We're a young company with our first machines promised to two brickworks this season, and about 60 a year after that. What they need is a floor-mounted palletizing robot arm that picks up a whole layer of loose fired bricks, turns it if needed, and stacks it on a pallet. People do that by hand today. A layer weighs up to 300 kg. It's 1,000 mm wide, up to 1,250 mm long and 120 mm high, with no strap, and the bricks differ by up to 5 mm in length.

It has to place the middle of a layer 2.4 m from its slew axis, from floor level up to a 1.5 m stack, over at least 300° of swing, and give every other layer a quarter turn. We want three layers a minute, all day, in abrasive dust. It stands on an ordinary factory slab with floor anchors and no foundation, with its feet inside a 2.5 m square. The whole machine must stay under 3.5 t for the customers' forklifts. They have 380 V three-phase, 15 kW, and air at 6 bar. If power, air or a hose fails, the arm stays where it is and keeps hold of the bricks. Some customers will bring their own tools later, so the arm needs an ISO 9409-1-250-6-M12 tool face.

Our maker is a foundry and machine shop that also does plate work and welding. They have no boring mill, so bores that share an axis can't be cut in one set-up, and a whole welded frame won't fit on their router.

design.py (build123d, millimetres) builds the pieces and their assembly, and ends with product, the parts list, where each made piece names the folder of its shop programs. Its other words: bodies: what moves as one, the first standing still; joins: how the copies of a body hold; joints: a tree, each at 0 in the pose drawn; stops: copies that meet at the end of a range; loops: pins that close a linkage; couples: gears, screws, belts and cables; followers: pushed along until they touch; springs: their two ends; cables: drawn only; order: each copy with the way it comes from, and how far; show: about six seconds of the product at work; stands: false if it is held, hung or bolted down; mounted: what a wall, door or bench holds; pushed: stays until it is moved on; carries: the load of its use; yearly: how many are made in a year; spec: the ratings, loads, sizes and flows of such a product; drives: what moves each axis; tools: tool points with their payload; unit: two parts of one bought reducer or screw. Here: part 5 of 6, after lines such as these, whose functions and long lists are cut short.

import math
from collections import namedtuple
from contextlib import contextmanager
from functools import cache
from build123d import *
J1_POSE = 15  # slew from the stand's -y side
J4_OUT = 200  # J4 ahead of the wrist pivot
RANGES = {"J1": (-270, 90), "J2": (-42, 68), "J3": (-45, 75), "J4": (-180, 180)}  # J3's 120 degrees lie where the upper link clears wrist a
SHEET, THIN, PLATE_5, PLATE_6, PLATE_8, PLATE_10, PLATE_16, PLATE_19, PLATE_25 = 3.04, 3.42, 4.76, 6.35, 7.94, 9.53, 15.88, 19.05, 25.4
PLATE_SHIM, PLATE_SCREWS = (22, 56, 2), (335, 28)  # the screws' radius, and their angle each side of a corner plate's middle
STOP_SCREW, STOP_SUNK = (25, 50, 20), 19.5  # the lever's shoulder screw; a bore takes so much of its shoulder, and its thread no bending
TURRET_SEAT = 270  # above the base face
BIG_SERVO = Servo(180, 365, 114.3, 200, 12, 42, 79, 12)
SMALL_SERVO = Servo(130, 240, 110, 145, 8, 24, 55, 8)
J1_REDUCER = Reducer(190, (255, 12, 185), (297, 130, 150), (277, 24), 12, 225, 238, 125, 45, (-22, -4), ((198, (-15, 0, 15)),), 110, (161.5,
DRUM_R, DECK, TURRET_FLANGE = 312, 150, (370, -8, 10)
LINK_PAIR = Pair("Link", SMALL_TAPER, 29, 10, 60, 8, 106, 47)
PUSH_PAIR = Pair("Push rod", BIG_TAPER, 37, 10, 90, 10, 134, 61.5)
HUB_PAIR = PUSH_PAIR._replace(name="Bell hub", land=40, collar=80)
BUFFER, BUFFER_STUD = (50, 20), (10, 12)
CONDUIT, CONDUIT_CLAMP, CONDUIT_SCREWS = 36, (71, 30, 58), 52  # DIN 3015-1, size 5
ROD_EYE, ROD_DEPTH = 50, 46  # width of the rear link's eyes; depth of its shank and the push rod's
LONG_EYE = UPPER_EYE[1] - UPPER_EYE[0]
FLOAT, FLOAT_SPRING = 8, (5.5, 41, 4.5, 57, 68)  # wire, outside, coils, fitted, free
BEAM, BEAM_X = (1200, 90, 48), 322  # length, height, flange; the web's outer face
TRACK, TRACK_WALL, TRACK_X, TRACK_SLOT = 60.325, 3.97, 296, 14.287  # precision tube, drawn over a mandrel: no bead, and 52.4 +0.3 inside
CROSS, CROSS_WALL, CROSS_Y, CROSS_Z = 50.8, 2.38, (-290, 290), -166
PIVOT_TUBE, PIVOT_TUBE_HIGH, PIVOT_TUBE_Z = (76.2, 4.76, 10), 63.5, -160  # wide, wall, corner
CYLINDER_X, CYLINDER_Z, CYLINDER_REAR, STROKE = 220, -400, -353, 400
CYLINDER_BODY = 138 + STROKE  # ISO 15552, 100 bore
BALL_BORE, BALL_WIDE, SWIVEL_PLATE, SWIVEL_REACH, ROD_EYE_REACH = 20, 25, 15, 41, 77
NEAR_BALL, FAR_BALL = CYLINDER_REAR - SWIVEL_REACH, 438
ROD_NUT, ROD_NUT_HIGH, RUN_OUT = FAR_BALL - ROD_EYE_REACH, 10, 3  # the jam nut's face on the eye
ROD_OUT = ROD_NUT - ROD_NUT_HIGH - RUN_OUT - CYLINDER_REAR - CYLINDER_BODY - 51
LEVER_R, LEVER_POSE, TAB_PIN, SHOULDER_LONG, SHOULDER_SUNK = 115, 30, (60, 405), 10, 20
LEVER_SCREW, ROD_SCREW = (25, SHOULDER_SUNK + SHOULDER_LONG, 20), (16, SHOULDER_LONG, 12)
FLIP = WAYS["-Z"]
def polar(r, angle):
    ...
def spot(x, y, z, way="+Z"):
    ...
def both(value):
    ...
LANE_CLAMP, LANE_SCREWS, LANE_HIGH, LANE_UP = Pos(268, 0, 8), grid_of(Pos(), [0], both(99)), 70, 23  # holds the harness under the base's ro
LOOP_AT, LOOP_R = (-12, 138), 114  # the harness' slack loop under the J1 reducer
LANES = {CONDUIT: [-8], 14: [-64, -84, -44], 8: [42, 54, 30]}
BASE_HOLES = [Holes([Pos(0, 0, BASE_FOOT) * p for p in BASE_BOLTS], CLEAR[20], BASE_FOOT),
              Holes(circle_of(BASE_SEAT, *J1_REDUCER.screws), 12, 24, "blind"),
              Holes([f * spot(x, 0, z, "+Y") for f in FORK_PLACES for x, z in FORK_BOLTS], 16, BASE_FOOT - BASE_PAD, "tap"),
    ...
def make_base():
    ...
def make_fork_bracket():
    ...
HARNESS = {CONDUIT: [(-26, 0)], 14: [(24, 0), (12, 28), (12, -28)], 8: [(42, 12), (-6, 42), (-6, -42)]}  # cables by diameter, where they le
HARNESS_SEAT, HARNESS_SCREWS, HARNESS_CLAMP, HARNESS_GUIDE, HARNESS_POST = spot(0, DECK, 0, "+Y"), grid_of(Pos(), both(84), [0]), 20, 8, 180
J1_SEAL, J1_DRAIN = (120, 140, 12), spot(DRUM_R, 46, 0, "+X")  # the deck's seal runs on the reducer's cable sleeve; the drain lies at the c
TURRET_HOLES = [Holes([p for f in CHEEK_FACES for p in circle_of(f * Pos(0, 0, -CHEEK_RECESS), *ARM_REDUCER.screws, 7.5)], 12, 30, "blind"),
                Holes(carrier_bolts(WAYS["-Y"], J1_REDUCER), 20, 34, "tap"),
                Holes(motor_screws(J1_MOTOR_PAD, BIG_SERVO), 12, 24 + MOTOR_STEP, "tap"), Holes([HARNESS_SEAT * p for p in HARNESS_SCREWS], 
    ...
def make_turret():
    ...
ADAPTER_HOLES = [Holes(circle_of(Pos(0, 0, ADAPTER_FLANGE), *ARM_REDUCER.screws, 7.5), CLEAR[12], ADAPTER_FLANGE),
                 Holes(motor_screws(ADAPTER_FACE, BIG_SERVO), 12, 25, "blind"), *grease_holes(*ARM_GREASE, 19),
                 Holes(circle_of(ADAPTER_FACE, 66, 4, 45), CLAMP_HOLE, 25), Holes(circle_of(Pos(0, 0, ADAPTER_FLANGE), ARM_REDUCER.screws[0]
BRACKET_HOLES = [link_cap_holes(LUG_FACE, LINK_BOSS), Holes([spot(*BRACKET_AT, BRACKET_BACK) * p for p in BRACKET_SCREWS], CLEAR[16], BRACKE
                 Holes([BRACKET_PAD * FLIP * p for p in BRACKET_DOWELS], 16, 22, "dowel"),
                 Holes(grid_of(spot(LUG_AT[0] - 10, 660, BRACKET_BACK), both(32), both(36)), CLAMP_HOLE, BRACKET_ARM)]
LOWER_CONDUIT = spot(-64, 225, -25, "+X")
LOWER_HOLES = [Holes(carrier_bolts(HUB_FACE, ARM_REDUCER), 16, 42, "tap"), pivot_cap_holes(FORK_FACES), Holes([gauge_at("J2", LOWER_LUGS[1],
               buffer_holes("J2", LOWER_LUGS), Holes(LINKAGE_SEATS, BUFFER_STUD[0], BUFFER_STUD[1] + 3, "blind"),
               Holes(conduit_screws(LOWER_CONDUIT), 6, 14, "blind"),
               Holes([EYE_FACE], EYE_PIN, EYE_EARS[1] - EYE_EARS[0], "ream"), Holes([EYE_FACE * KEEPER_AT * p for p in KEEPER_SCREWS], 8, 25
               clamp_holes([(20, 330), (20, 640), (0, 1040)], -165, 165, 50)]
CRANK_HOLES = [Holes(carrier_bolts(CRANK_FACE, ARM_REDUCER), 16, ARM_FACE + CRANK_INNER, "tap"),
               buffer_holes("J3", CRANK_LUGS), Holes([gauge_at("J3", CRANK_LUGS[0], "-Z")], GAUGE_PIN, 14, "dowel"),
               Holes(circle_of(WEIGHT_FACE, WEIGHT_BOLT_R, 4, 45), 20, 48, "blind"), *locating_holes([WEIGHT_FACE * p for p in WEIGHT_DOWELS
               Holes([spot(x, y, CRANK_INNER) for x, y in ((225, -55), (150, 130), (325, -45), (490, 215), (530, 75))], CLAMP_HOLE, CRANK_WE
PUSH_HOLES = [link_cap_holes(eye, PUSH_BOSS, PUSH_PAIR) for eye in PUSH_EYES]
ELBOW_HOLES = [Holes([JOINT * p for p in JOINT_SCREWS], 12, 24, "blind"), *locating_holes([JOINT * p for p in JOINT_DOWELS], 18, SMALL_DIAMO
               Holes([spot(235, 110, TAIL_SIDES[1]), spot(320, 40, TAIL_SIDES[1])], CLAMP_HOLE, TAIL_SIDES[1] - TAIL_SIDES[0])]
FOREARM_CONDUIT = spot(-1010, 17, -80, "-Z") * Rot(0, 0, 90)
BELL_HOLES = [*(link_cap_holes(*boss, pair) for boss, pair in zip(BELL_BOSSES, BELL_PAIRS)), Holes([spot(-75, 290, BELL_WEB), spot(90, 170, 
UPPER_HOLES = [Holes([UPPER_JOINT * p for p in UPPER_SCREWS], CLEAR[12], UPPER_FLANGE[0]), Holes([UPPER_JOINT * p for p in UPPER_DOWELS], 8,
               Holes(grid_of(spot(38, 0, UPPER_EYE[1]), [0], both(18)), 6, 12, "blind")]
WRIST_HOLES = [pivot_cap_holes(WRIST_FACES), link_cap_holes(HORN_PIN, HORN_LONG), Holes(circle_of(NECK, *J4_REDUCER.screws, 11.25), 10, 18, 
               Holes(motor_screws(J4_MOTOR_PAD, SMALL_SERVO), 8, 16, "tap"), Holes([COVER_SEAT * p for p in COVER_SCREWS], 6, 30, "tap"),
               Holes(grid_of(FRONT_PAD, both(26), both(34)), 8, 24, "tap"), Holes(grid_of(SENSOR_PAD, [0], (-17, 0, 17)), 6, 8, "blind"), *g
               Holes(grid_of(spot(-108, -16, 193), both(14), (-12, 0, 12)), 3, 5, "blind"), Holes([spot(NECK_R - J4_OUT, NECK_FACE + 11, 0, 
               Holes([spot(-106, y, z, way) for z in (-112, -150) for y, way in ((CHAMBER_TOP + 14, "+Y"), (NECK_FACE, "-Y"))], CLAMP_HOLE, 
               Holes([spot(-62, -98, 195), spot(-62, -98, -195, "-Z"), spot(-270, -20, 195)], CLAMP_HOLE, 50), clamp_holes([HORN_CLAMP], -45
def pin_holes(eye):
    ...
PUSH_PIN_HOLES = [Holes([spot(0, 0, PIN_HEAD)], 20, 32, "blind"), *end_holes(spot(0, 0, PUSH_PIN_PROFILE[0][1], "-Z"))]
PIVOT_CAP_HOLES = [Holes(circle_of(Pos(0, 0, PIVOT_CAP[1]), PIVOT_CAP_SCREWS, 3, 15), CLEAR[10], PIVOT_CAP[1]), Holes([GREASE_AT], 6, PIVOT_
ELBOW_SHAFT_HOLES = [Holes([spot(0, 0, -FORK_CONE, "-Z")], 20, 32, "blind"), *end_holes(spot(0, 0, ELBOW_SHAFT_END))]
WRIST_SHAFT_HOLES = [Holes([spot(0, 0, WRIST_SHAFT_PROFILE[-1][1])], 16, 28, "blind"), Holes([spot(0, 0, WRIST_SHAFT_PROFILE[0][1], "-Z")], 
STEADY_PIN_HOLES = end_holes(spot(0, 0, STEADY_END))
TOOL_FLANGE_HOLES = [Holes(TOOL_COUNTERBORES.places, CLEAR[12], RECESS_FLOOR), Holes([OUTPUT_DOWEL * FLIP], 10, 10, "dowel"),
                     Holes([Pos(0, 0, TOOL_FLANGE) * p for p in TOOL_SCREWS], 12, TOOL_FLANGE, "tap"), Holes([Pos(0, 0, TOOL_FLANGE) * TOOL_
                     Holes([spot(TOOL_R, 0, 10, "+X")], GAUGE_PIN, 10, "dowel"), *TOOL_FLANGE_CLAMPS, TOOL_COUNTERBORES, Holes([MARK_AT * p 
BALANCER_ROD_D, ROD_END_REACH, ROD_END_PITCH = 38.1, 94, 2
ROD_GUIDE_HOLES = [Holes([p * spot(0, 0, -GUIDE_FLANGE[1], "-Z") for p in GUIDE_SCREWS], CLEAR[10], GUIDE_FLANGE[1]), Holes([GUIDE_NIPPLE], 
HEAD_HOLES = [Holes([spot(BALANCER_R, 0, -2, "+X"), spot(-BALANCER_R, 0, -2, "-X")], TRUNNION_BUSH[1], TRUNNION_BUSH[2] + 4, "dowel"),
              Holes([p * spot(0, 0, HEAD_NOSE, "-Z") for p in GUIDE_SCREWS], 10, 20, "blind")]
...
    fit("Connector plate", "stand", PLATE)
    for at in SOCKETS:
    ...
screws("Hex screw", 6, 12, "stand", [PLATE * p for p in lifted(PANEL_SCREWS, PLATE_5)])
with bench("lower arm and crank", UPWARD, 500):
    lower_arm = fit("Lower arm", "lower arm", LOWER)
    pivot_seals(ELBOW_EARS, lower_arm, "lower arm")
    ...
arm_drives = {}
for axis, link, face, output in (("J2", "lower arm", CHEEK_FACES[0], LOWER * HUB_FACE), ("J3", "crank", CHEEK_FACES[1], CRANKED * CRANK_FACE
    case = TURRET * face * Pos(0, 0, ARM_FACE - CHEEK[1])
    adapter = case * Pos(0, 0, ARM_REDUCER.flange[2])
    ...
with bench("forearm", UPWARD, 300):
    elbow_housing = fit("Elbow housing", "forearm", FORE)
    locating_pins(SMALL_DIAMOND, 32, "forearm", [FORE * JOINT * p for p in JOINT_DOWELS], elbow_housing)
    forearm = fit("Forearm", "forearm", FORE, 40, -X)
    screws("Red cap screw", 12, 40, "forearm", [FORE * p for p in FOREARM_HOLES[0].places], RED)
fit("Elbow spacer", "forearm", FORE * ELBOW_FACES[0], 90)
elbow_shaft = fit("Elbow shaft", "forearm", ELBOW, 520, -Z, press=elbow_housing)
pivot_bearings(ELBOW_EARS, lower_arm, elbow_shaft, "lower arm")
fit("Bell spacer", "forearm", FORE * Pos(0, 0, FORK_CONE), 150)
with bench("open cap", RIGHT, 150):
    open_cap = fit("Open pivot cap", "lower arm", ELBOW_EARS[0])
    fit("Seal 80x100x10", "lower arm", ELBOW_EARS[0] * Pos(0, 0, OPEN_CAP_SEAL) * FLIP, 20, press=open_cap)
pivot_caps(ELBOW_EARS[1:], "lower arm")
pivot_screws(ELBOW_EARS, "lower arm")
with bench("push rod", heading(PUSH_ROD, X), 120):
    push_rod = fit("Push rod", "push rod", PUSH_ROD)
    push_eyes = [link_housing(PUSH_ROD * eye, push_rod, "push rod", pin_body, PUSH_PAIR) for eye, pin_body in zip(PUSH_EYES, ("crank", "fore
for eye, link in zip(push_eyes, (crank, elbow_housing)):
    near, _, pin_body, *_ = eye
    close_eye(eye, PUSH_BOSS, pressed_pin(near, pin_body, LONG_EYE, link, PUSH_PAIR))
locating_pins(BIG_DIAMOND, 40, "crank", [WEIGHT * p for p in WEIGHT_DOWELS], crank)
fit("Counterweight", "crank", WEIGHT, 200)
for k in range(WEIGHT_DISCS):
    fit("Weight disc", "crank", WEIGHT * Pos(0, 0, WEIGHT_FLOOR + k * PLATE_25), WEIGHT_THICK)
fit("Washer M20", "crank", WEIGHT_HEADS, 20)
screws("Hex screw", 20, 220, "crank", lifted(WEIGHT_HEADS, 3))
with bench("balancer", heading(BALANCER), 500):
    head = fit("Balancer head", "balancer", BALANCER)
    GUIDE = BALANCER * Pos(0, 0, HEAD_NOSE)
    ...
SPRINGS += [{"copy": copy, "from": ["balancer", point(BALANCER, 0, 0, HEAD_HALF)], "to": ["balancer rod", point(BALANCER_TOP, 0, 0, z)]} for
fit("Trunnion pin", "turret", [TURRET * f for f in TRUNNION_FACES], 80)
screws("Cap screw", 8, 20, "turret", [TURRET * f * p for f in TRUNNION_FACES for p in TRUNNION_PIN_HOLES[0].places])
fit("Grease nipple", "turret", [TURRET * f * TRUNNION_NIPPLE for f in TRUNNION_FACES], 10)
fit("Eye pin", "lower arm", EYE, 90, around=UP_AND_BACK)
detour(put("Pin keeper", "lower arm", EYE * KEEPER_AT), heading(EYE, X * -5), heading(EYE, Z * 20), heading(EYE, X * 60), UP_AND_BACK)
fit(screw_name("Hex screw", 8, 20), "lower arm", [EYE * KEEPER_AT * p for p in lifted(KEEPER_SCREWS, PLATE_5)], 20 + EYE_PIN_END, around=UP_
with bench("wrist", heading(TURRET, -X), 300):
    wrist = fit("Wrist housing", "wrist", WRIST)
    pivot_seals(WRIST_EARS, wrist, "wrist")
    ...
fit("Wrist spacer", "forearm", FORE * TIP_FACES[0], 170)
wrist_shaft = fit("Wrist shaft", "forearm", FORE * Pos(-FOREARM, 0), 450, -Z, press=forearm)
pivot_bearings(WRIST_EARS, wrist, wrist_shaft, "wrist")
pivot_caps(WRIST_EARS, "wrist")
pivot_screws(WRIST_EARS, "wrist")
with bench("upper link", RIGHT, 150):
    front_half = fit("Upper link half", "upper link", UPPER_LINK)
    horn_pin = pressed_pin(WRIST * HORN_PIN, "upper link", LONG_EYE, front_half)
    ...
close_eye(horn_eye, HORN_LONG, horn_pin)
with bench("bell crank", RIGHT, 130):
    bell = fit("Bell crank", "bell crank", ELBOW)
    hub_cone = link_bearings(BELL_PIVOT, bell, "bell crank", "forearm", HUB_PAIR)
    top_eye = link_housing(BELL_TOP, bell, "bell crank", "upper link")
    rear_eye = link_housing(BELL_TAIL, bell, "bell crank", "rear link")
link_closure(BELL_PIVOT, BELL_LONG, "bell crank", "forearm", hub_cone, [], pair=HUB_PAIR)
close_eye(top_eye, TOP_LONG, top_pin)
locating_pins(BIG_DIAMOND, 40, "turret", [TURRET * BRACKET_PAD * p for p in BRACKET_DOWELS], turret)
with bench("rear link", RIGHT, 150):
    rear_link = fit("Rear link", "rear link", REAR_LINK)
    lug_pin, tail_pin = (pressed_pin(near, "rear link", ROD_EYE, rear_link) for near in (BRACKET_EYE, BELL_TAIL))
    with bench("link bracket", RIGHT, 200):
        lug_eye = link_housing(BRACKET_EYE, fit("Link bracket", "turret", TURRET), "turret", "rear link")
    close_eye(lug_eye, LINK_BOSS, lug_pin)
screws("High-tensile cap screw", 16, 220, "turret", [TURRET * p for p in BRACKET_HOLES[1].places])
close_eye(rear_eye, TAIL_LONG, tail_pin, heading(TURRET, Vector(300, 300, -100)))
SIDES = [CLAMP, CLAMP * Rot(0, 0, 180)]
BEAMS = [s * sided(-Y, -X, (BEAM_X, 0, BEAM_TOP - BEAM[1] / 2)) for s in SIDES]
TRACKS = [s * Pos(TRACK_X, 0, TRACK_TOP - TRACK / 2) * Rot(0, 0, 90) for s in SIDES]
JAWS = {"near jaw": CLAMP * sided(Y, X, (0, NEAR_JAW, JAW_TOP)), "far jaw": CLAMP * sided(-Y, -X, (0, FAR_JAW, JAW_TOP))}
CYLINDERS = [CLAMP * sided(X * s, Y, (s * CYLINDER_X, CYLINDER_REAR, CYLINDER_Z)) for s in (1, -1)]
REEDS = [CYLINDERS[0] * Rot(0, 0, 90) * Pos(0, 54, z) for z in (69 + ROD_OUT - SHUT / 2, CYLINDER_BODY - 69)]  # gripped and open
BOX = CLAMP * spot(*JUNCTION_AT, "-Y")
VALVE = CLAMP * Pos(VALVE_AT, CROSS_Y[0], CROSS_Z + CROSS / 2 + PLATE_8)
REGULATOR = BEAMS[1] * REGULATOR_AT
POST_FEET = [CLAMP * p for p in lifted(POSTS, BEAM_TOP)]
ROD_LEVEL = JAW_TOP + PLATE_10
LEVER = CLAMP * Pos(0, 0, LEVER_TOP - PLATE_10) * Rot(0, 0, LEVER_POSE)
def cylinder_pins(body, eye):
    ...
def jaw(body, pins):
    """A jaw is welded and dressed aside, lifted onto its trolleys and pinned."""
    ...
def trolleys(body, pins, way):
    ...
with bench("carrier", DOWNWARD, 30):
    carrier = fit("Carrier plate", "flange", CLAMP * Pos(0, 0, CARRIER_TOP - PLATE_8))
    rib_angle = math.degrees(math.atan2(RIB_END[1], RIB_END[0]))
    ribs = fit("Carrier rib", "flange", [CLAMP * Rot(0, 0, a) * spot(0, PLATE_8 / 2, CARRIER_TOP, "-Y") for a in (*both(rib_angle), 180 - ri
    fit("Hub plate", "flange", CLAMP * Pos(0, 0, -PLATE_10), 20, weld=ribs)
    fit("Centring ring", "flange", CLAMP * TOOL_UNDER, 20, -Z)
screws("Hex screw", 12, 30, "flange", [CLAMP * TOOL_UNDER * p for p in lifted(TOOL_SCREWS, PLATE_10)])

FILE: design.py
with bench("clamp", DOWNWARD, 120):
    beams = fit("Side beam", "frame", BEAMS[0])
    cross_tubes = fit("Cross tube", "frame", [CLAMP * Pos(0, y, CROSS_Z) for y in CROSS_Y], 60, -X, weld=beams)
    pivot_tube = fit("Pivot tube", "frame", CLAMP * Pos(0, 0, PIVOT_TUBE_Z), 60, -X, weld=beams)
    beams += fit("Side beam", "frame", BEAMS[1], 60, -Z, weld=cross_tubes + pivot_tube)
    for beam, at in zip(beams, BEAMS):
        beam_ribs = fit("Beam rib", "frame", [at * sided(Z, -X, (y + PLATE_5 / 2, 0, THIN)) for y in (*POST_RIBS, *BEAM_RIBS)], 60, X, weld=[beam])
        for k, y in enumerate(both(POST_MID)):
            fit("Post block", "frame", at * spot(y, BEAM[1] / 2 - THIN, 0, "-Y"), 60, Y, weld=[beam, *beam_ribs[2 * k:2 * k + 2]])
    fit("Lever boss", "frame", CLAMP * Pos(0, 0, LEVER_TOP + END_PLAY), PIVOT_TUBE_HIGH + 15, -Z, weld=pivot_tube)
    fit("Valve pad", "frame", VALVE * Pos(0, 0, -PLATE_8), 20, weld=cross_tubes[:1])
    fit("Box bracket", "frame", BOX * Rot(0, 180, 0) * Rot(0, 0, 90), 30, -Z, weld=cross_tubes[:1])
    tracks = fit("Track", "frame", TRACKS, 30, -Z)
    TRACK_FIXINGS = [[at * p for p in TRACK_HOLES[0].places] for at in TRACKS]
    screws("Countersunk screw", 6, 16, "frame", [p for side in TRACK_FIXINGS for p in side])
    for at, side in zip(TRACKS, TRACK_FIXINGS):
        detour(put("Nyloc nut M6", "frame", [p * spot(0, 0, -TRACK_WALL - THIN, "-Z") for p in side]), Z * 20, heading(at, Y * 100), Z * 200)
    trolleys("near jaw", NEAR_PINS, heading(CLAMP, -Y))
    trolleys("far jaw", FAR_PINS, heading(CLAMP, Y))
    ENDS = [t * sided(Y * s, X * s, (s * BEAM[0] / 2, 0, 0)) for t in TRACKS for s in (1, -1)]
    fit("Track plug", "frame", lifted(ENDS, -PLATE_16), 25)
    screws("Cap screw", 5, 12, "frame", [t * p for t in TRACKS for p in TRACK_SIDE_SCREWS])
    screws("Cap screw", 4, 5, "frame", [t * p for t in TRACKS for p in TRACK_HOLES[3].places])  # they close the oil holes
    fit("Track flap", "frame", ENDS, 20)
    fit("Track cap", "frame", lifted(ENDS, TRACK_FLAP), 20)
    screws("Cap screw", 6, 20, "frame", [e * p for e in ENDS for p in lifted(TRACK_CAP_SCREWS, TRACK_FLAP + PLATE_5)])
    for track, at in zip(tracks, TRACKS):
        fit("Hole plug", "frame", [at * p for p in TRACK_HOLES[2].places], 10, press=[track])
    join(fit("Tie mount", "frame", [BEAMS[0] * spot(x, 0, 0, "-Z") for x in (420, 115)], 10), beams[:1], "glue")
    PURGES = [[t * p * Rot(0, 0, 180 * (k % 2)) for k, p in enumerate(TRACK_HOLES[1].places)] for t in TRACKS]
    fit("Purge elbow", "frame", [p for side in PURGES for p in side], 10)
    jaw("near jaw", NEAR_PINS)
    cylinders, piston_rods, sleeves = [], [], []
    for k, at in enumerate(CYLINDERS):
        with bench(f"cylinder {k + 1}", DOWNWARD, 90):
            cylinders += put("Cylinder barrel", "near jaw", at)
            piston_rods += put("Cylinder rod", "far jaw", at * Pos(0, 0, ROD_OUT))
            step([cylinders[-1], piston_rods[-1], *(put("Reed switch", "near jaw", REEDS) if k == 0 else [])])
            fit("Swivel flange", "near jaw", at * Pos(0, 0, -SWIVEL_REACH), 20, -Z)
            screws("Cap screw", 10, 30, "near jaw", [at * FLIP * p for p in lifted(CYLINDER_SCREWS, SWIVEL_PLATE)])
            rod_nut = at * Pos(0, 0, ROD_NUT - ROD_NUT_HIGH - CYLINDER_REAR)
            sleeve = rod_nut * Pos(0, 0, -SLEEVE)
            sleeves += fit("Stroke sleeve", "far jaw", sleeve, 140)
            fit("Set screw M6x12", "far jaw", sleeve * SLEEVE_HOLES[0].places[0] * Pos(0, 0, -0.5), 16)
            fit("Rod nut M20x1.5", "far jaw", rod_nut, 45)
            fit("Rod eye", "far jaw", at * Pos(0, 0, FAR_BALL - CYLINDER_REAR), 35)
    cylinder_pins("near jaw", NEAR_EYE)
    PORTS = [[at * p * Rot(0, 0, turn) for p, turn in zip(CYLINDER_PORTS, (180, 0))] for at in CYLINDERS]
    EXHAUSTS, SWITCHES = [lifted(side, PORT_VALVE) for side in PORTS], [side[1] * GAUGE_PORT for side in PORTS]
    fit("Throttle valve", "near jaw", [side[0] for side in PORTS], 20)
    fit("Pilot check valve", "near jaw", [side[1] for side in PORTS], 20)
    fit("Pressure switch", "near jaw", SWITCHES, 12)
    fit("Quick-exhaust valve", "near jaw", [p for side in EXHAUSTS for p in side], 20)
    jaw("far jaw", FAR_PINS)
    cylinder_pins("far jaw", FAR_EYE)
    fit("Centring lever", "lever", LEVER, 30, -Z)
    fit("Shoulder screw 25x30", "frame", CLAMP * spot(0, 0, LEVER_TOP + END_PLAY + SHOULDER_SUNK, "-Z"), 65)
    ROD_ANGLE = math.degrees(math.atan2(-TAB_PIN[1] - LEVER_END[1], TAB_PIN[0] - LEVER_END[0]))
    CENTRING_RODS = [s * Pos(*LEVER_END, ROD_LEVEL + END_PLAY) * Rot(0, 0, ROD_ANGLE) for s in SIDES]
    for rod, jaw_body, at in zip(("near rod", "far rod"), JAWS, CENTRING_RODS):
        fit("Centring rod", rod, at, 30, -Y)
        for body, end in (("lever", at * spot(0, 0, PLATE_10 + END_PLAY, "-Z")), (jaw_body, at * Pos(SYNC_ROD, 0, -END_PLAY))):
            fit("Shoulder screw 16x10", body, end, 35)
            fit("Thin nut M12", body, end * spot(0, 0, -PLATE_10, "-Z"), 10)
    with bench("junction box", heading(BOX), 30):
        fit("Junction box", "frame", BOX)
        panel_fitting("Cable gland M25", 25, "frame", [BOX * BIG_GLAND], BOX_WALL)
        panel_fitting("Cable gland M16", 16, "frame", [BOX * p for p in SMALL_GLANDS], BOX_WALL)
        fit("Clamp board", "frame", BOX * Pos(0, 0, 12), 80)
        screws("Cap screw", 3, 8, "frame", [BOX * p for p in lifted(CLAMP_BOARD_SCREWS, 12 + BOARD)])
        fit("Junction box lid", "frame", BOX, 20)
        screws("Cap screw", 4, 16, "frame", [BOX * p for p in lifted(LID_SCREWS, BOX_DEEP - BOX_LID + 8)])
    screws("Hex screw", 5, 8, "frame", [BOX * FLIP * p for p in lifted(BOX_SCREWS, SHEET)])
    fit("Air valve", "frame", VALVE, 60)
    screws("Cap screw", 4, 40, "frame", [VALVE * p for p in lifted(VALVE_SCREWS, 34)])
    fit("Non-return valve", "frame", VALVE * VALVE_INLET, 12)
    fit("Air regulator", "frame", REGULATOR, 30)
    screws("Cap screw", 5, 35, "frame", [REGULATOR * p for p in lifted(REGULATOR_SCREWS, 22)])
    detour(put("Nyloc nut M5", "frame", [REGULATOR * p * spot(0, 0, -THIN, "-Z") for p in REGULATOR_SCREWS]), Z * -20, heading(BEAMS[1], Z * 60), Z * 200)
    guide_posts = fit("Guide post", "frame", POST_FEET, 20)
    lower_springs = fit("Float spring", "frame", POST_FEET, POST_HIGH + 5)
upper_springs = fit("Float spring", "flange", lifted(POST_FEET, FLOAT_SPRING[3] + PLATE_8), 70)
spring_caps = fit("Spring cap", "frame", lifted(POST_FEET, POST_HIGH), 60)
screws("Hex screw", 16, 150, "frame", lifted(POST_FEET, POST_HIGH + 4))
for at, lower, upper in zip(POST_FEET, lower_springs, upper_springs):
    SPRINGS += [{"copy": lower, "from": ["frame", point(at)], "to": ["flange", point(at, 0, 0, FLOAT_SPRING[3])]},
                {"copy": upper, "from": ["flange", point(at, 0, 0, FLOAT_SPRING[3] + PLATE_8)], "to": ["frame", point(at, 0, 0, POST_HIGH)]}]

# ================================================================ cables and air tubes
CABLES = []
POWER, SIGNAL, SHEATH, PALE, AIR = "#d9782d rubber", "#2f7d46 rubber", "black rubber", "#b4b8ae rubber", "#1f7fe0 plastic"


def via(body, frame, *places):
    """Stations (x, y, z) or (x, y, z, direction) of a cable, fixed to a body."""
    return [(body, Vector(point(frame, *p[:3])), Vector(heading(frame, p[3])) if len(p) > 3 else None) for p in places]


def cable(d, finish, *runs):
    stations = [s for run in runs for s in run]
    before, after = stations[:1] + stations[:-1], stations[1:] + stations[-1:]
    ways = [way or sum(((v - u).normalized() for u, v in ((a[1], at), (at, b[1])) if u != v), Vector()) for a, (_, at, way), b in zip(before, stations, after)]
    CABLES.append({"d": d, "finish": finish, "through": [[body, [round(v, 1) for v in at], [round(v, 3) for v in way.normalized()]] for (body, at, _), way in zip(stations, ways)]})


def through_base(lane, bore):
    """From the base's clamp in a slack loop under the J1 reducer, and up its bore to the clamp over the deck.
    The harness is clamped untwisted in the middle of J1's range, so its free 1.3 m twist by 140 degrees a metre at most."""
    beside, untwisted = 0.75 * (lane - LANES[CONDUIT][0]), sum(RANGES["J1"]) / 2
    low, high = (point(Rot(0, 0, untwisted + share * (J1_POSE - untwisted)), bore[1], bore[0])[:2] for share in (0.6, 0.85))
    clamp = TURRET * HARNESS_SEAT * Pos(bore[0], -bore[1], HARNESS_TOP)
    loop = [(*polar(LOOP_R + beside, a), z, Vector(polar(1, a + 90))) for a, z in ((28 + beside / 5, 22), (90, 22), (160, 18), (225, 12))]
    return [*via("stand", BASE * LANE_CLAMP, (12, lane, LANE_UP, -X), (-12, lane, LANE_UP, -X)), *via("stand", BASE * Pos(*LOOP_AT), *loop),
            *via("stand", BASE, (*low, LOOP_R + 12 - abs(beside), Z), (*high, TURRET_SEAT + DECK, Z)),
            *via("turret", clamp, (0, 0, -HARNESS_CLAMP - 4, Z), (0, 0, 4, Z))]


def plug(body, motor, servo_size, k, end=1):
    return via(body, motor["at"] * servo_plugs(servo_size)[k], (0, 0, 22 * end, -Z * end))


# The cabinet's cables, as far as the floor. The hoods' modular inserts and the cores inside each sheath aren't drawn
for d, at, side in zip((22, 16), SOCKETS, (-20, 15)):
    cable(d, SHEATH, via("stand", at, (0, -6, 152, Z)), via("stand", Pos(0, side), (890, 70, 372), (1045, 195, 190), (1200, 300, 50), (1420, 450, d / 2, X + Y)))
for at, long, side in ((AIR_INLET, 50, -20), (IO_SOCKET, 75, 20)):
    cable(10, PALE, via("stand", PLATE * at, (0, 0, PLATE_5 + long, Z)), via("stand", Pos(0, side), (790, 130, 470), (950, 290, 335), (1090, 380, 70), (1220, 480, 5), (1230, 640, 5, Y)))

# Power and encoder leads of the three motors on the turret.
for k, (d, finish) in enumerate(((14, POWER), (8, SIGNAL))):
    starts = [via("stand", SOCKETS[k], (0, rise, -22, -Z)) + via("stand", BASE, (440, lane, 68), (330, lane, 33, -X)) + through_base(lane, bore) for rise, lane, bore in zip((-30, -10, 10), LANES[d], HARNESS[d])]
    cable(d, finish, starts[0], via("turret", TURRET, ((76, 420, 16, Vector(2, 0, 1)), (44, 456, 38, Vector(3, 0.5, 3)))[k]), plug("turret", j1_motor, BIG_SERVO, k, -1))
    for start, axis, s in zip(starts[1:], ("J2", "J3"), (1, -1)):
        arch = [(-52, 426 - 18 * k, s * 46, Vector(-1, 0, 0.2 * s)), (-118 + 18 * k, 355, s * 56, -Y)]
        sag = [(-235, 235, 185), (-352, 285, 285), (-330, 400, 395), (-300, 436, 480), (-280, 385, 578), (-262, 485, 655)]
        cable(d, finish, start, via("turret", TURRET, *arch, *[(x - 18 * k, y - 14 * k, s * (z + 12 * k)) for x, y, z in sag]), plug("turret", arm_drives[axis][1], BIG_SERVO, k))
cable(4, "#9db52a rubber", via("stand", SOCKETS[0], (-10, -45, -22, -Z)), via("stand", BASE, (440, -100, 52), (345, -100, 36), (302, -102, 22), (281.5, -109.5, 13), (266, -126, 7)), via("stand", BASE * EARTH_AT, (21, 0, 3.5, -X)))  # protective earth
cable(5, "black rubber", via("stand", PLATE_BACK, (0, -42, 16, Z), (25, -45, 60)), via("stand", SOCKETS[1], (10, -15, -60), (10, -15, -22, Z)))

# The conduit carries J4's leads, the clamp's lead and the air.
# It lies in a wave inside the lower arm, which gives the elbow its slack.
CONDUIT_START, CONDUIT_END = BASE * Pos(385, LANES[CONDUIT][0], 46), FORE * FOREARM_CONDUIT * Pos(0, 35, CONDUIT_CLAMP[2] / 2)
cable(CONDUIT, SHEATH, via("stand", CONDUIT_START, (0, 0, 0, -X)), through_base(LANES[CONDUIT][0], HARNESS[CONDUIT][0]), via("turret", TURRET, (-66, 452, -20, Vector(-3.5, 3.3, -1))),
      via("lower arm", LOWER, (20, -5, -42)), via("lower arm", LOWER * LOWER_CONDUIT, *[(0, y, CONDUIT_CLAMP[2] / 2, Y) for y in both(20)]),
      via("lower arm", LOWER, (-15, 440, 96, Y), (5, 675, -98, Y), (2, 850, -8), (-24, 930, 6), (-72, 1010, 14)),
      via("forearm", FORE, (-128, -90, 25), (-128, 20, 25), (-185, 100, 12), (-290, 116, 0), (-660, 76, -5), (-805, 53, -68)), via("forearm", CONDUIT_END, (0, -70, 0, Y), (0, 0, 0, Y)))
for d, finish, at, (y, z) in ((11, POWER, SOCKETS[0] * Pos(0, 30, -22), (-7, -6)), (8, SIGNAL, SOCKETS[1] * Pos(0, 30, -22), (7, -6)),
                              (10, AIR, PLATE * AIR_INLET * Pos(0, 0, PLATE_5 - 14), (-7, 7)), (12, PALE, PLATE * IO_SOCKET * Pos(0, 0, PLATE_5 - 14), (6, 7))):
    cable(d, finish, via("stand", at, (0, 0, 0, -Z)), via("stand", CONDUIT_START, (98, 2.5 * y, 66 + 3 * z), (0, y, z, -X)))


def from_conduit(up, out):
    return via("forearm", CONDUIT_END, (-up, 0, out, Y))


cable(11, POWER, from_conduit(9, 4), via("wrist", WRIST, (130, 165, -215), (-40, 235, -205), (-112, 175, -165)), plug("wrist", j4_motor, SMALL_SERVO, 0, -1))
cable(8, SIGNAL, from_conduit(9, -5), via("wrist", WRIST, (130, 190, -190), (-40, 255, -165), (-112, 205, -125)), plug("wrist", j4_motor, SMALL_SERVO, 1, -1))
cable(12, PALE, from_conduit(-9, 4), via("wrist", WRIST, (110, -40, -265), (-60, -110, -275), (-236, -142, -250)),
      via("frame", CLAMP, (-100, -447, 80), (-100, -571, 9), (-50, -690, 10), (20, -591, 63), (20, -505, 48)), via("frame", BOX * BIG_GLAND, (0, 0, 35, -Z), (0, 0, -14, -Z)), via("frame", BOX, (52, 30, 42)))
cable(10, AIR, from_conduit(-3, -6), via("wrist", WRIST, (130, 215, -160), (-30, 250, -150), (-150, 215, -105), (-190, 130, -30), (-J4_OUT, -100, 0, -Y)),
      via("flange", CLAMP, (0, 0, -20, -Z)), via("frame", CLAMP, (-70, -60, -95), (-200, -250, -100), (-218, -335, -99, -Y)), via("frame", REGULATOR, (0, -22, 11, Y)))
cable(10, AIR, via("frame", REGULATOR, (0, 0, 34, Z)), via("frame", CLAMP, (-245, -365, -35), (-150, -335, -75), (-20, -225, -100), (60, -190, -114)), via("frame", VALVE * VALVE_INLET, (0, 0, 32, -Z), (0, 0, 20, -Z)))

# The valve's coils, the pressure switches and the reed switches, from the clamp board.
for end, lane in ((90, 1.25), (-90, -1.25)):
    cable(2.5, "#c4504a rubber", via("frame", BOX, (45, 12 + 5 * lane, 22, Z)), via("frame", BOX * SMALL_GLANDS[0], (0, lane, -12, Z), (0, lane, 24, Z)),
          via("frame", CLAMP, (135, -425, -140 - end / 9), (150 + end / 3, -370, -125), (VALVE_AT + end, -335, -72)), via("frame", VALVE, (end, 0, 48, -Z)))
for lane, switch, hanging, lying in ((-1.25, SWITCHES[1], [(100, -425, -190), (85, -440, -235)], [(85, -350, -300), (0, -290, -325), (-150, -230, -328), (-255, -60, -332)]),
                                     (1.25, SWITCHES[0], [(107, -419, -190), (95, -428, -235)],
                                      [(97, -350, -300), (100, -290, -325), (180, -230, -330), (262, -100, -332), (314, -20, -375), (312, 40, -430)])):
    cable(2.5, "black rubber", via("frame", BOX, (32 - 3 * lane, -28, 22, Z)), via("frame", BOX * SMALL_GLANDS[1], (0, lane, -12, Z), (0, lane, 24, Z)),
          via("frame", CLAMP, *hanging), via("near jaw", CLAMP, *lying), via("near jaw", switch, (70, 0, 38, -X), (11.5, 0, 36, -X)))
for gland, reed, lane in zip(SMALL_GLANDS[2:], REEDS, (0, 8)):
    cable(4, "black rubber", via("frame", BOX, (45, gland.position.Y / 2, 22, Z)), via("frame", BOX * gland, (0, 0, -12, Z), (0, 0, 22, Z)), via("frame", CLAMP, (125 + lane, -435, -205), (132 + lane, -425, -262)),
          via("near jaw", CLAMP, (140 + lane, -350, -300), (148 + lane, -280, CYLINDER_Z)), via("near jaw", reed, (0, 4 + lane, -45, Z), (0, 4, -14, Z)))

# Each valve port feeds one end of both cylinders; each quick-exhaust valve blows into its track.
BRANCHES = [BEAMS[0] * p * Pos(0, 0, 9) for p in BRANCH_SEATS]
UNIONS = CLAMP * Pos(318, -388, -97) * Rot(0, 0, 14) * Rot(0, 5, 0)
unions = []
for k, (branch, port) in enumerate(zip(BRANCHES, (-14, 14))):
    joiner, bend = UNIONS * Pos(0, (0.5 - k) * UNION_PITCH), branch * Pos((-58, -72)[k], 0)
    fit("Push-in branch", "frame", branch, 40)
    screws("Cap screw", 3, 25, "frame", branch * Pos(0, 0, 9) * BRANCH_SCREW)
    unions += fit("Push-in union", "frame", joiner, 40)
    fit("Push-in bend", "frame", bend, 40)
    y = (-44, 42)[k]
    droop = ([(352, -132, -260), (356, -88, -355), (356, -115, -428), (350, -190, -420)], [(342, -90, -274), (340, -100, -355), (342, -30, -402)])[k]
    hump = [(358, -100, -104), (356, -50, -112)] * k
    cable(10, AIR, via("frame", VALVE, (-port, 0, 34, Z)), via("frame", CLAMP, (150 - port, -338 - port, -52)), via("frame", joiner, (-24, 0, 0, X), (24, 0, 0, X)),
          via("frame", CLAMP, (374 + 12 * k, -330 - 8 * k, -106), (350 + 12 * k, -245, -132 + 10 * k), (343 + 12 * k, -160, -122 + 14 * k), *hump), via("frame", branch, (0, -26, 0, Y), (0, -10, 0, Y)))
    cable(10, AIR, via("near jaw", EXHAUSTS[1][k], (66, 0, EXHAUST_UP, X)), via("frame", CLAMP, *[(-a, b, c) for a, b, c in reversed(droop)], (-345, y - 25, -140), (-300, y, -88), (0, y, -114)),
          via("frame", bend, (0, 0, -30, Z), (0, 0, -6, Z)))
    cable(10, AIR, via("frame", bend, (6, 0, 0, X)), via("frame", branch, (0, 0, 0, X), (26, 0, 0, X)), via("frame", CLAMP, *droop), via("near jaw", EXHAUSTS[0][k], (66, 0, EXHAUST_UP, -X)))
ties = put("Cable tie", "frame", [UNIONS * Pos(x, 0) for x in UNION_TIES])
ORDER.append({"put": ties, "in_place": "tied"})
join(ties, unions, "tie")
EXHAUST_LOOPS = [(356, -420, -400), (402, -425, -378), (408, -368, -342), (362, -366, -300)], [(350, 252, -442), (368, 305, -492), (392, 350, -450), (392, 356, -375), (358, 384, -312)]  # long enough for the open jaws
for side, (elbows, valves, (throttle, check)) in enumerate(zip(PURGES, EXHAUSTS, PORTS)):
    s = 1 - 2 * side
    cable(6, "#b9bcc0 plastic", via("near jaw", throttle * PILOT_PORT, (0, 0, -8, Z)), via("near jaw", check * PILOT_PORT, (0, 0, -8, -Z)))  # pilot air
    for (a, b), valve, loop in zip((elbows[:2], elbows[2:])[::s], valves, EXHAUST_LOOPS):
        tee = a * Pos((b.position - a.position).length / 2, 0, 20)
        fit("Push-in tee", "frame", tee, 40)  # hangs on its three tubes
        cable(10, AIR, via("frame", a, (12, 0, 20, X)), via("frame", tee, (0, 0, 0, X)), via("frame", b, (12, 0, 20, -X)))
        cable(10, AIR, via("near jaw", valve, (-34, 0, EXHAUST_UP, -X)), via("frame", CLAMP, *[(s * x, y, z) for x, y, z in loop]), via("frame", tee, (0, -26, 0, Y), (0, -10, 0, Y)))

# ================================================================ pieces
IRON, DUCTILE, LIGHT_ALLOY = "cast iron", "ductile iron", "aluminium A356"
MILD, S355, C45, SPRING_STEEL = "mild steel S235", "structural steel S355", "steel C45", "spring steel"
ALLOY = "alloy steel 42CrMo4"  # bar and plate that are bought quenched and tempered
BRIGHT, DARK, ZINC, SOOT = "steel", "blackened steel", "zinc steel", "#45423e paint"


def made(name, material, finish, holes=(), folder=None):
    entry = {"folder": folder or name.lower().replace(" ", "_"), "material": material, "finish": finish}
    return name, {**entry, **({"threads": threads_of(holes)} if threads_of(holes) else {})}


def bought(name, sold_as, finish, grams, threads=(), material="steel", **more):
    return name, {"bought": sold_as, "finish": finish, "material": material, "grams": grams, **({"threads": list(threads)} if threads else {}), **more}


def servo_pieces(tag, sold_as, grams):
    finishes = {"motor housing": BLACK, "stator": "copper", "rotor": BRIGHT, "rotor bearing": BRIGHT, "brake": DARK, "encoder": "black plastic"}
    return [bought(f"{tag} {part}", sold_as, finish, g) for (part, finish), g in zip(finishes.items(), grams)]


def reducer_pieces(tag, sold_as, case_finish, motor, grams, holes=()):
    threads = {"reducer carrier": threads_of(holes), "input gear": [thread(6, point(gear_set_screw(motor)), point(gear_set_screw(motor), 0, 0, -GEAR_WALL))]}
    parts = ["reducer case", "main bearing", "reducer carrier", "cycloid disc", "reducer crankshaft", "input gear", "centre gear"]
    return [bought(f"{tag} {part}", sold_as, case_finish if part == "reducer case" else BRIGHT, g, threads.get(part, ())) for part, g in zip(parts, grams)]


def panel_thread(d, long):
    return thread(d, (0, 0, 0), (0, 0, -long), True, 1.5)


def shoulder_piece(d, shoulder, bolt, grams):
    return bought(f"Shoulder screw {d}x{shoulder}", f"shoulder screw {d} x {shoulder}, M{bolt}", DARK, grams, [thread(bolt, (0, 0, 0), (0, 0, -SHOULDER_THREAD[bolt]), True)])


CYLINDER = f"ISO 15552 air cylinder 100 x {STROKE}, magnetic piston with 24 V reed switches, 4712 N out and 4418 N in at 6 bar"
CONNECTOR = "heavy-duty connector set, size 16 B, 500 V 40 A: bulkhead housing, latching hood, modular inserts and gland"
PORT_THREADS = [thread(G_HALF[0], (0, 0, 0), (0, 0, -10), True, G_HALF[1]), thread(G_HALF[0], (0, 0, PORT_VALVE), (0, 0, PORT_VALVE - 12), pitch=G_HALF[1])]
PIECES = dict([
    made("Foot plate", MILD, STAND_GREY), made("Stand post", MILD, STAND_GREY), made("Side rail", MILD, STAND_GREY), made("End rail", MILD, STAND_GREY),
    made("Foot gusset", MILD, STAND_GREY), made("Top gusset", MILD, STAND_GREY), made("Cross beam", MILD, SOOT, folder="side_rail"), made("Half beam", MILD, SOOT),
    made("Stand brace", MILD, SOOT), made("Corner plate", MILD, SOOT, CORNER_PLATE_HOLES), made("Robot plate", MILD, SOOT, ROBOT_PLATE_HOLES),

    made("Base", IRON, RED, BASE_HOLES), made("Fork bracket", DUCTILE, YELLOW), made("Turret", DUCTILE, GREY, TURRET_HOLES), made("Motor adapter", IRON, GREY, ADAPTER_HOLES),
    made("Link bracket", DUCTILE, GREY, BRACKET_HOLES), made("Lower arm", DUCTILE, RED, LOWER_HOLES), made("Crank", DUCTILE, RED, CRANK_HOLES), made("Counterweight", IRON, RED),
    made("Weight disc", MILD, RED),
    made("Rear link", DUCTILE, RED), made("Push rod", DUCTILE, RED, PUSH_HOLES), made("Elbow housing", DUCTILE, RED, ELBOW_HOLES), made("Forearm", DUCTILE, RED),
    made("Bell crank", DUCTILE, RED, BELL_HOLES), made("Upper link half", DUCTILE, RED, UPPER_HOLES), made("Wrist housing", LIGHT_ALLOY, RED, WRIST_HOLES),
    made("Connector plate", MILD, ZINC, PANEL_HOLES), made("Stop lever", ALLOY, DARK), made("Stop cam", MILD, DARK), made("Wrist cover", MILD, RED), made("Zero mark", MILD, ZINC),
    made("Zero pointer", MILD, DARK), made("Harness guard", MILD, ZINC),
    made("Stop pad", "rubber NR", "black rubber"), made("Pin plate", S355, ZINC), made("Large pin plate", S355, ZINC), made("Large link cap", MILD, RED),
    made("Push rod pin", ALLOY, RED, PUSH_PIN_HOLES), made("Push rod spacer", C45, BRIGHT), made("Bell spacer", C45, BRIGHT),
    *(made(f"{pair.name} cone spacer", C45, BRIGHT) for pair in (LINK_PAIR, PUSH_PAIR, HUB_PAIR)),
    made("Short link pin", ALLOY, RED, pin_holes(ROD_EYE)), made("Long link pin", ALLOY, RED, pin_holes(LONG_EYE)), made("Pin spacer", C45, BRIGHT),
    made("Link cap", MILD, RED), made("Grey link cap", MILD, GREY, folder="link_cap"), made("Pivot cap", MILD, RED, PIVOT_CAP_HOLES), made("Open pivot cap", MILD, RED),
    made("Elbow shaft", ALLOY, BRIGHT, ELBOW_SHAFT_HOLES), made("Wrist shaft", ALLOY, BRIGHT, WRIST_SHAFT_HOLES), made("Elbow spacer", C45, BRIGHT), made("Wrist spacer", C45, BRIGHT),
    made("Steady pin", ALLOY, BRIGHT, STEADY_PIN_HOLES), made("Output ring", C45, RED), made("Tool flange", C45, DARK, TOOL_FLANGE_HOLES),
    made("Balancer head", MILD, RED, HEAD_HOLES), made("Balancer can", MILD, RED), made("Balancer cover", MILD, RED, JACK_HOLES), made("Balancer lug", MILD, RED), made("Balancer piston", C45, BRIGHT),
    made("Balancer rod", C45, "chrome", BALANCER_ROD_HOLES), made("Balancer spring", SPRING_STEEL, BLACK), made("Inner spring", SPRING_STEEL, BLACK),
    made("Trunnion pin", ALLOY, DARK), made("Eye pin", ALLOY, BRIGHT, EYE_PIN_HOLES), made("Pin keeper", MILD, ZINC), made("Rod guide", MILD, RED, ROD_GUIDE_HOLES),
    made("Carrier plate", MILD, ORANGE), made("Carrier rib", MILD, ORANGE), made("Hub plate", MILD, ORANGE), made("Guide post", C45, ZINC), made("Spring cap", MILD, ZINC),
    made("Float spring", SPRING_STEEL, BLACK), made("Side beam", MILD, ORANGE, SIDE_BEAM_HOLES), made("Cross tube", MILD, ORANGE),
    made("Pivot tube", S355, ORANGE), made("Post block", MILD, ORANGE, POST_BLOCK_HOLES), made("Valve pad", MILD, ORANGE, VALVE_PAD_HOLES), made("Lever boss", S355, ORANGE, LEVER_BOSS_HOLES),
    made("Box bracket", MILD, ORANGE), made("Track", S355, ORANGE, TRACK_HOLES), made("Track plug", MILD, ORANGE, TRACK_PLUG_HOLES), made("Track cap", MILD, ORANGE),
    made("Track flap", "rubber NBR", "black rubber"), made("Beam rib", MILD, ORANGE), made("Centring ring", C45, DARK), made("Roller spacer", C45, BRIGHT), made("Guide button", "acetal (POM)", "black plastic"),
    made("Trolley plate", MILD, ZINC), made("Roller axle", C45, BRIGHT), made("Trolley pin", C45, ZINC), made("Jaw beam", S355, ORANGE, JAW_BEAM_HOLES), made("Jaw end plate", MILD, ORANGE), made("Jaw gusset", S355, ORANGE),
    made("Near carriage plate", MILD, ORANGE), made("Far carriage plate", MILD, ORANGE), made("Jaw lug", MILD, ORANGE), made("Long jaw lug", MILD, ORANGE),
    made("Cylinder pin", C45, ZINC, CYLINDER_PIN_HOLES), made("Ball spacer", C45, ZINC), made("Long rod tab", MILD, ORANGE, TAB_HOLES), made("Short rod tab", MILD, ORANGE, TAB_HOLES),
    made("Centring lever", S355, ORANGE, LEVER_HOLES),
    made("Centring rod", MILD, ORANGE), made("Comb", SPRING_STEEL, ORANGE, COMB_HOLES), made("Finger pad", "TPU", "#a9a583 plastic"), made("Stroke sleeve", "acetal (POM)", "white plastic", SLEEVE_HOLES),
    made("Battery board", "FR4", "green plastic"), made("Clamp board", "FR4", "green plastic"),

    *servo_pieces("7.5 kW", "AC servo motor 400 V 7.5 kW, 48 N m at 1500 rpm, 119 N m peak, 3000 rpm at most, with 24 V brake, absolute encoder and thermal protector", (9800, 13500, 11200, 420, 3900, 300)),
    *servo_pieces("3 kW", "AC servo motor 400 V 3 kW, 14.3 N m at 2000 rpm, 43 N m peak, 3000 rpm at most, with 24 V brake, absolute encoder and thermal protector", (4600, 3300, 3300, 260, 950, 300)),
    *reducer_pieces("J1", "hollow cycloidal reducer, size 500C, ratio 135, 4900 N m", RED, BIG_SERVO, (41000, 4800, 66000, 17000, 2200, 1100, 9500)),
    *reducer_pieces("Arm", "cycloidal reducer, size 700N, ratio 221, 7000 N m", DARK, BIG_SERVO, (23000, 3600, 36000, 11600, 2200, 1200)),
    *reducer_pieces("J4", "hollow cycloidal reducer, size 155C, ratio 173, 1470 N m", RED, SMALL_SERVO, (14500, 1900, 12000, 3400, 950, 700, 4300), J4_CARRIER_HOLES),
    bought("Cup 30208", "taper roller bearing 30208, 40 x 80 x 19.75, cup", BRIGHT, 139), bought("Cone 30208", "taper roller bearing 30208, 40 x 80 x 19.75, cone", BRIGHT, 281),
    bought("Cup 32014", "taper roller bearing 32014 X, 70 x 110 x 25, cup", BRIGHT, 270), bought("Cone 32014", "taper roller bearing 32014 X, 70 x 110 x 25, cone", BRIGHT, 570),
    *(bought(f"Steady bearing {part} ring", "sealed spherical roller bearing BS2-2214-2RS, 70 x 125 x 38, C0 228 kN", BRIGHT, g) for part, g in (("outer", 600), ("inner", 1200))),
    bought("Seal 60x80x8", "rotary shaft seal 60 x 80 x 8, type A, nbr", "black rubber", 28, material="rubber NBR"),
    bought("Seal 120x140x12", "rotary shaft seal 120 x 140 x 12, type AS with a dust lip, nbr", "black rubber", 85, material="rubber NBR"),
    *(bought(f"Seal {d}x{od}x10", f"rotary shaft seal {d} x {od} x 10, type A, nbr", "black rubber", g, material="rubber NBR") for d, od, g in ((80, 100, 45), (80, 110, 70), (90, 110, 50))),
    bought("Rod wiper", "cased rod wiper seal 1 1/2 x 1 3/4 x 1/8 in, nbr", "black rubber", 5, material="rubber NBR"),
    bought("Buffer", "polyurethane stop buffer 50 x 20, 95 Shore A, on a steel base with an M10 stud", "black rubber", 85, [thread(BUFFER_STUD[0], (0, 0, 0), (0, 0, -BUFFER_STUD[1]), True)], "TPU"),
    bought("Bush 22x25x30", "wrapped bronze bush 22 x 25 x 30, with grease pockets", "bronze", 28, material="bronze"), bought("Rod bush", "bronze bush 1 1/2 x 1 3/4 x 1 1/2 in", "bronze", 125, material="bronze"),
    bought("Rod end", "rod end, bore 25, M24 x 2 male", ZINC, 600, [thread(24, (0, 0, ROD_END_REACH), (0, 0, 32), True, ROD_END_PITCH)]),
    bought("Thin nut M24", "thin nut M24 x 2", ZINC, 60, [thread(24, (0, 0, 0), (0, 0, 12), pitch=ROD_END_PITCH)]),
    bought("Plate shim", "laminated shim washer 22 x 56 x 2, peels in steps of 0.05", BRIGHT, 33),
    bought("Plate screw M20x45", "countersunk socket screw M20 x 45, class 10.9", DARK, 125, [thread(20, (0, 0, -12.4), (0, 0, -45), True)]),
    bought("Large washer M10", "large washer 10.5 x 30 x 2.5, DIN 9021", ZINC, 12),
    bought("Floor anchor", "floor anchor stud M20", ZINC, 150, [thread(20, (0, 0, 45), (0, 0, -10), True)]),
    shoulder_piece(*STOP_SCREW, 385), shoulder_piece(*LEVER_SCREW, 310), shoulder_piece(*ROD_SCREW, 65),
    bought("Shim", "shim ring 90 x 110 x 0.5, DIN 988", BRIGHT, 12), bought("Track roller", "track roller bearing LR204-2RSR, 20 x 52 x 14, with a thick, crowned outer ring", BRIGHT, 150),
    bought("Circlip 20", "shaft circlip DIN 471 20 x 1.2, groove 19 x 1.3", DARK, 1.3, material=SPRING_STEEL, flexible=True),
    bought("Sealing cap", "end cover seal 120 x 12, nbr", "black rubber", 130, material="rubber NBR"),
    bought("Screw plug", "screw plug DIN908 M10x1, with its sealing ring", ZINC, 7, [thread(10, (0, 0, 0), (0, 0, -8), True, 1)]),
    bought("Jack plug", "screw plug DIN908 M20x1.5", ZINC, 42, [panel_thread(20, 14)]), bought("Drain plug", "taper plug DIN906 M20x1.5", ZINC, 20, [panel_thread(20, 10)]),
    bought("Harness post", "hexagon spacer M10 x 180, male and female", ZINC, 350, [thread(10, (0, 0, 0), (0, 0, -22), True), thread(10, (0, 0, HARNESS_POST), (0, 0, HARNESS_POST - 20))]),
    bought("Harness guide", "split cable guide plate, bore 108", "black plastic", 110, material="PA6"),
    bought("Base cable clamp", "split cable clamp bar for seven cables, with rubber inserts", "black plastic", 260, material="PA6"),
    bought("Conduit clamp", "pipe clamp DIN 3015-1, size 5, for 36 mm, with cover plate", "black plastic", 95, material="PP"),
    bought("Board spacer", "hexagon spacer M3 x 8, male and female", "brass", 2, [thread(3, (0, 0, 0), (0, 0, -4), True), thread(3, (0, 0, 8), (0, 0, 1.5))], "brass"),
    bought("Heavy-duty socket", CONNECTOR, "#8d9296 paint", 290, material="aluminium"),
    bought("Heavy-duty hood", CONNECTOR, "#8d9296 paint", 420, material="aluminium"),
    bought("Air inlet", "bulkhead air coupling M20 x 1.5", "brass", 130, [panel_thread(20, 14)], "brass"), bought("Signal socket", "circular connector M20 x 1.5, 12 poles, with plug", "chrome", 110, [panel_thread(20, 14)]),
    *(bought(f"Lock nut M{d}", f"lock nut M{d} x 1.5", "nickel", d // 2, [thread(d, (0, 0, 0), (0, 0, 6), pitch=1.5)], "brass") for d in (16, 20, 25)),
    bought("Grease nipple", "grease nipple M6, DIN 71412 A", ZINC, 3, [thread(6, (0, 0, 0), (0, 0, -6), True)]),
    bought("Push-in tee", "push-in tee for 10 mm tube", "#c9cbc8 plastic", 18, material="PBT"), bought("Push-in branch", "push-in tee for 10 mm tube, black", "black plastic", 18, material="PBT"),
    bought("Cylinder barrel", CYLINDER, "aluminium", 5300, [*threads_of(CYLINDER_HOLES), *(thread(G_HALF[0], p.position, (p * Pos(0, 0, -12)).position, pitch=G_HALF[1]) for p in CYLINDER_PORTS)], "aluminium"),
    bought("Cylinder rod", CYLINDER, "chrome", 2520, [thread(20, (0, 0, CYLINDER_BODY + 91), (0, 0, CYLINDER_BODY + 51), True, 1.5)]),
    bought("Swivel flange", "swivel flange with spherical bearing, ISO 15552 MP6, for 100 bore: ball 20 x 25", "aluminium", 680, material="aluminium"),
    bought("Rod eye", "rod eye with spherical bearing, ISO 8139, M20 x 1.5 female: ball 20 x 25", ZINC, 390, [thread(20, (0, 0, -ROD_EYE_REACH), (0, 0, 33 - ROD_EYE_REACH), pitch=1.5)]),
    bought("Quick-exhaust valve", "quick-exhaust valve G1/2 with 10 mm push-in fittings", "nickel", 380, [thread(G_HALF[0], (0, 0, 0), (0, 0, -10), True, G_HALF[1])], "brass"),
    bought("Throttle valve", "one-way throttle valve G1/2, with a 6 mm push-in branch", "nickel", 150, PORT_THREADS, "brass"),
    bought("Pilot check valve", "pilot-operated check valve G1/2, with throttle and gauge port", "nickel", 170, [*PORT_THREADS, thread(10, point(GAUGE_PORT), point(GAUGE_PORT, 0, 0, -10), pitch=1)], "brass"),
    bought("Pressure switch", "pressure switch M10 x 1, 24 V, closes above 5 bar", ZINC, 70, [thread(10, (0, 0, 0), (0, 0, -8), True, 1)]),
    bought("Push-in union", "push-in union for 10 mm tube", "#c9cbc8 plastic", 12, material="PBT"), bought("Push-in bend", "push-in union elbow for 10 mm tube", "#c9cbc8 plastic", 14, material="PBT"),
    bought("Cable tie", "cable tie 2.5 x 100", "white plastic", 1, material="PA6"), bought("Tie mount", "adhesive cable tie mount 25 x 25", "white plastic", 2, material="ABS"),
    bought("Purge elbow", "push-in elbow M10 x 1 for 10 mm tube, with a 2 mm sealing ring", "#c9cbc8 plastic", 24, [thread(10, (0, 0, 0), (0, 0, -4), True, 1)], "PBT"),
    bought("Air valve", "5/2 air valve G1/4 with two coils, 24 V 3 W", "#2a2b2d paint", 620, [thread(G_QUARTER[0], point(VALVE_INLET), point(VALVE_INLET, 0, 0, -10), pitch=G_QUARTER[1])], "aluminium"),
    bought("Non-return valve", "non-return valve G1/4 with 10 mm push-in fitting", "nickel", 45, [thread(G_QUARTER[0], (0, 0, 0), (0, 0, -8), True, G_QUARTER[1])], "brass"),
    bought("Air regulator", "air pressure regulator G1/4, 0.5 to 8 bar", "#2a2b2d paint", 260, material="aluminium"),
    bought("Reed switch", CYLINDER, "black plastic", 12, material="PA6"),
    bought("Earth lug", "ring cable lug 8-6, DIN 46234", "nickel", 4, material="copper"), bought("Harness clamp", "split cable clamp plate for seven cables, with rubber inserts", "black plastic", 430, material="PA6"),
    bought("Diamond pin 10x10", "diamond locating pin DIN 6321 C 10 x 10", BRIGHT, 6), bought("Diamond pin 16x13", "diamond locating pin DIN 6321 C 16 x 13", BRIGHT, 18),
    bought("Diamond pin 10x24", "straight diamond locating pin, head 10 x 24, shank 10 x 8, hardened and ground", BRIGHT, 15),
    bought("Serrated washer", "toothed lock washer 8.4, DIN 6798 A", ZINC, 1), bought("Hole plug", "press-in hole plug 20 x 3.8", "white plastic", 1, material="LDPE"),
    bought("Junction box", "junction box 190 x 140 x 100, IP65, base with brass inserts", "#b9c0bc plastic", 260, threads_of(BOX_HOLES), "ABS"),
    bought("Junction box lid", "junction box 190 x 140 x 100, IP65, lid", "#b9c0bc plastic", 130, material="ABS"),
    *(bought(f"Cable gland M{d}", f"cable gland M{d} x 1.5", "#c6ced4 plastic", d - 4, [panel_thread(d, 11)], "PA6") for d in (16, 25)),
    *((name, {"bought": sold_as}) for name, sold_as in (("Nut M12", "ISO4032 M12"), ("Nut M20", "ISO4032 M20"), ("Rod nut M20x1.5", "ISO4035 M20x1.5"), ("Thin nut M12", "ISO4035 M12"),
                                                        ("Nyloc nut M5", "ISO7040 M5"), ("Nyloc nut M6", "ISO7040 M6"), ("Washer M20", "ISO7089 M20"), ("Set screw M6x12", "ISO4026 M6x12"), ("Set screw M6x6", "ISO4026 M6x6"),
                                                        ("Dowel 8x32", "ISO2338 8x32"), ("Dowel 12x24", "ISO2338 12x24"), ("Dowel 10x32", "ISO2338 10x32"), ("Dowel 16x40", "ISO2338 16x40"),
                                                        ("Washer M24", "ISO7089 M24"))),
    *FASTENERS.items()])


# ================================================================ motion
def hinge(name, on, moves, frame, span=None, **more):
    return {"name": name, "type": "hinge", "on": on, "moves": moves, "at": point(frame), "axis": heading(frame), **({"range": list(span)} if span else {}), **more}


def slide(name, on, moves, frame, way, span, **more):
    return {"name": name, "type": "slide", "on": on, "moves": moves, "at": point(frame), "axis": heading(frame, way), "range": list(span), **more}


def pin(a, b, frame):
    return {"between": [a, b], "at": point(frame), "axis": heading(frame)}


def from_pose(span, pose):
    return [end - pose for end in span]


JAW_OPEN = STROKE - ROD_OUT
MOTORS = {"J1": (j1_motor, j1["wheel"], "turret", 135), "J2": (arm_drives["J2"][1], arm_drives["J2"][0]["crank"], "turret", 221),
          "J3": (arm_drives["J3"][1], arm_drives["J3"][0]["crank"], "turret", 221), "J4": (j4_motor, j4["wheel"], "wrist", 173)}
RATINGS = {"J1": (4900, 12250), "J2": (7000, 17500), "J3": (7000, 17500), "J4": (1470, 3675)}  # the reducers', N m
MOTOR_RPM, PAYLOAD = 3000, 300

if __name__ == "__main__":
    assembly = Compound(children=[
        *[place * make_foot_plate() for place in PLACES["Foot plate"]],  # Foot plate
        *[place * make_stand_post() for place in PLACES["Stand post"]],  # Stand post
        *[place * make_side_rail() for place in PLACES["Side rail"]],  # Side rail
        *[place * make_end_rail() for place in PLACES["End rail"]],  # End rail
        *[place * make_side_rail() for place in PLACES["Cross beam"]],  # Cross beam
        *[place * make_half_beam() for place in PLACES["Half beam"]],  # Half beam
        *[place * make_stand_brace() for place in PLACES["Stand brace"]],  # Stand brace
        *[place * make_corner_plate() for place in PLACES["Corner plate"]],  # Corner plate
        *[place * plain_ring(*PLATE_SHIM) for place in PLACES["Plate shim"]],  # Plate shim
        *[place * make_robot_plate() for place in PLACES["Robot plate"]],  # Robot plate
        *[place * sunk_screw(20, 45) for place in PLACES["Plate screw M20x45"]],  # Plate screw M20x45
        *[place * make_foot_gusset() for place in PLACES["Foot gusset"]],  # Foot gusset
        *[place * make_top_gusset() for place in PLACES["Top gusset"]],  # Top gusset
        *[place * earth_lug() for place in PLACES["Earth lug"]],  # Earth lug
        *[place * plain_ring(8.4, 15, 0.8) for place in PLACES["Serrated washer"]],  # Serrated washer
        *[place * hex_screw(8, 20) for place in PLACES["Earth hex screw M8x20"]],  # Earth hex screw M8x20
        *[place * floor_anchor() for place in PLACES["Floor anchor"]],  # Floor anchor
        *[place * nut(20) for place in PLACES["Nut M20"]],  # Nut M20
        *[place * make_base() for place in PLACES["Base"]],  # Base
        *[place * make_zero_pointer() for place in PLACES["Zero pointer"]],  # Zero pointer
        *[place * hex_screw(5, 12) for place in PLACES["Hex screw M5x12"]],  # Hex screw M5x12
        *[place * reducer_case(J1_REDUCER) for place in PLACES["J1 reducer case"]],  # J1 reducer case
        *[place * reducer_bearing(J1_REDUCER) for place in PLACES["J1 main bearing"]],  # J1 main bearing
        *[place * reducer_carrier(J1_REDUCER) for place in PLACES["J1 reducer carrier"]],  # J1 reducer carrier
        *[place * reducer_disc(J1_REDUCER) for place in PLACES["J1 cycloid disc"]],  # J1 cycloid disc
        *[place * reducer_crank(J1_REDUCER) for place in PLACES["J1 reducer crankshaft"]],  # J1 reducer crankshaft
        *[place * reducer_wheel(J1_REDUCER) for place in PLACES["J1 centre gear"]],  # J1 centre gear
        *[place * cap_screw(12, 40) for place in PLACES["Red cap screw M12x40"]],  # Red cap screw M12x40
        *[place * make_turret() for place in PLACES["Turret"]],  # Turret
        *[place * cap_screw(20, 220) for place in PLACES["Cap screw M20x220"]],  # Cap screw M20x220
        *[place * make_harness_guard() for place in PLACES["Harness guard"]],  # Harness guard
        *[place * lane_clamp() for place in PLACES["Base cable clamp"]],  # Base cable clamp
        *[place * cap_screw(6, 80) for place in PLACES["Cap screw M6x80"]],  # Cap screw M6x80
        *[place * cap_screw(6, 70) for place in PLACES["Cap screw M6x70"]],  # Cap screw M6x70
        *[place * hex_screw(20, 55) for place in PLACES["Hex screw M20x55"]],  # Hex screw M20x55
        *[place * make_fork_bracket() for place in PLACES["Fork bracket"]],  # Fork bracket
        *[place * cap_screw(16, 80) for place in PLACES["Cap screw M16x80"]],  # Cap screw M16x80
        *[place * make_stop_cam() for place in PLACES["Stop cam"]],  # Stop cam
        *[place * cap_screw(12, 45) for place in PLACES["Cap screw M12x45"]],  # Cap screw M12x45
        *[place * make_stop_pad() for place in PLACES["Stop pad"]],  # Stop pad
        *[place * plain_ring(25, 44, 4) for place in PLACES["Washer M24"]],  # Washer M24
        *[place * shoulder_screw(*STOP_SCREW) for place in PLACES["Shoulder screw 25x50"]],  # Shoulder screw 25x50
        *[place * make_stop_lever() for place in PLACES["Stop lever"]],  # Stop lever
        *[place * plain_ring(21, 37, 3) for place in PLACES["Washer M20"]],  # Washer M20
        *[place * grease_nipple() for place in PLACES["Grease nipple"]],  # Grease nipple
        *[place * screw_plug(10, 8) for place in PLACES["Screw plug"]],  # Screw plug
        *[place * drain_plug() for place in PLACES["Drain plug"]],  # Drain plug
        *[place * lip_seal(*J1_SEAL) for place in PLACES["Seal 120x140x12"]],  # Seal 120x140x12
        *[place * harness_clamp() for place in PLACES["Harness clamp"]],  # Harness clamp
        *[place * harness_guide() for place in PLACES["Harness guide"]],  # Harness guide
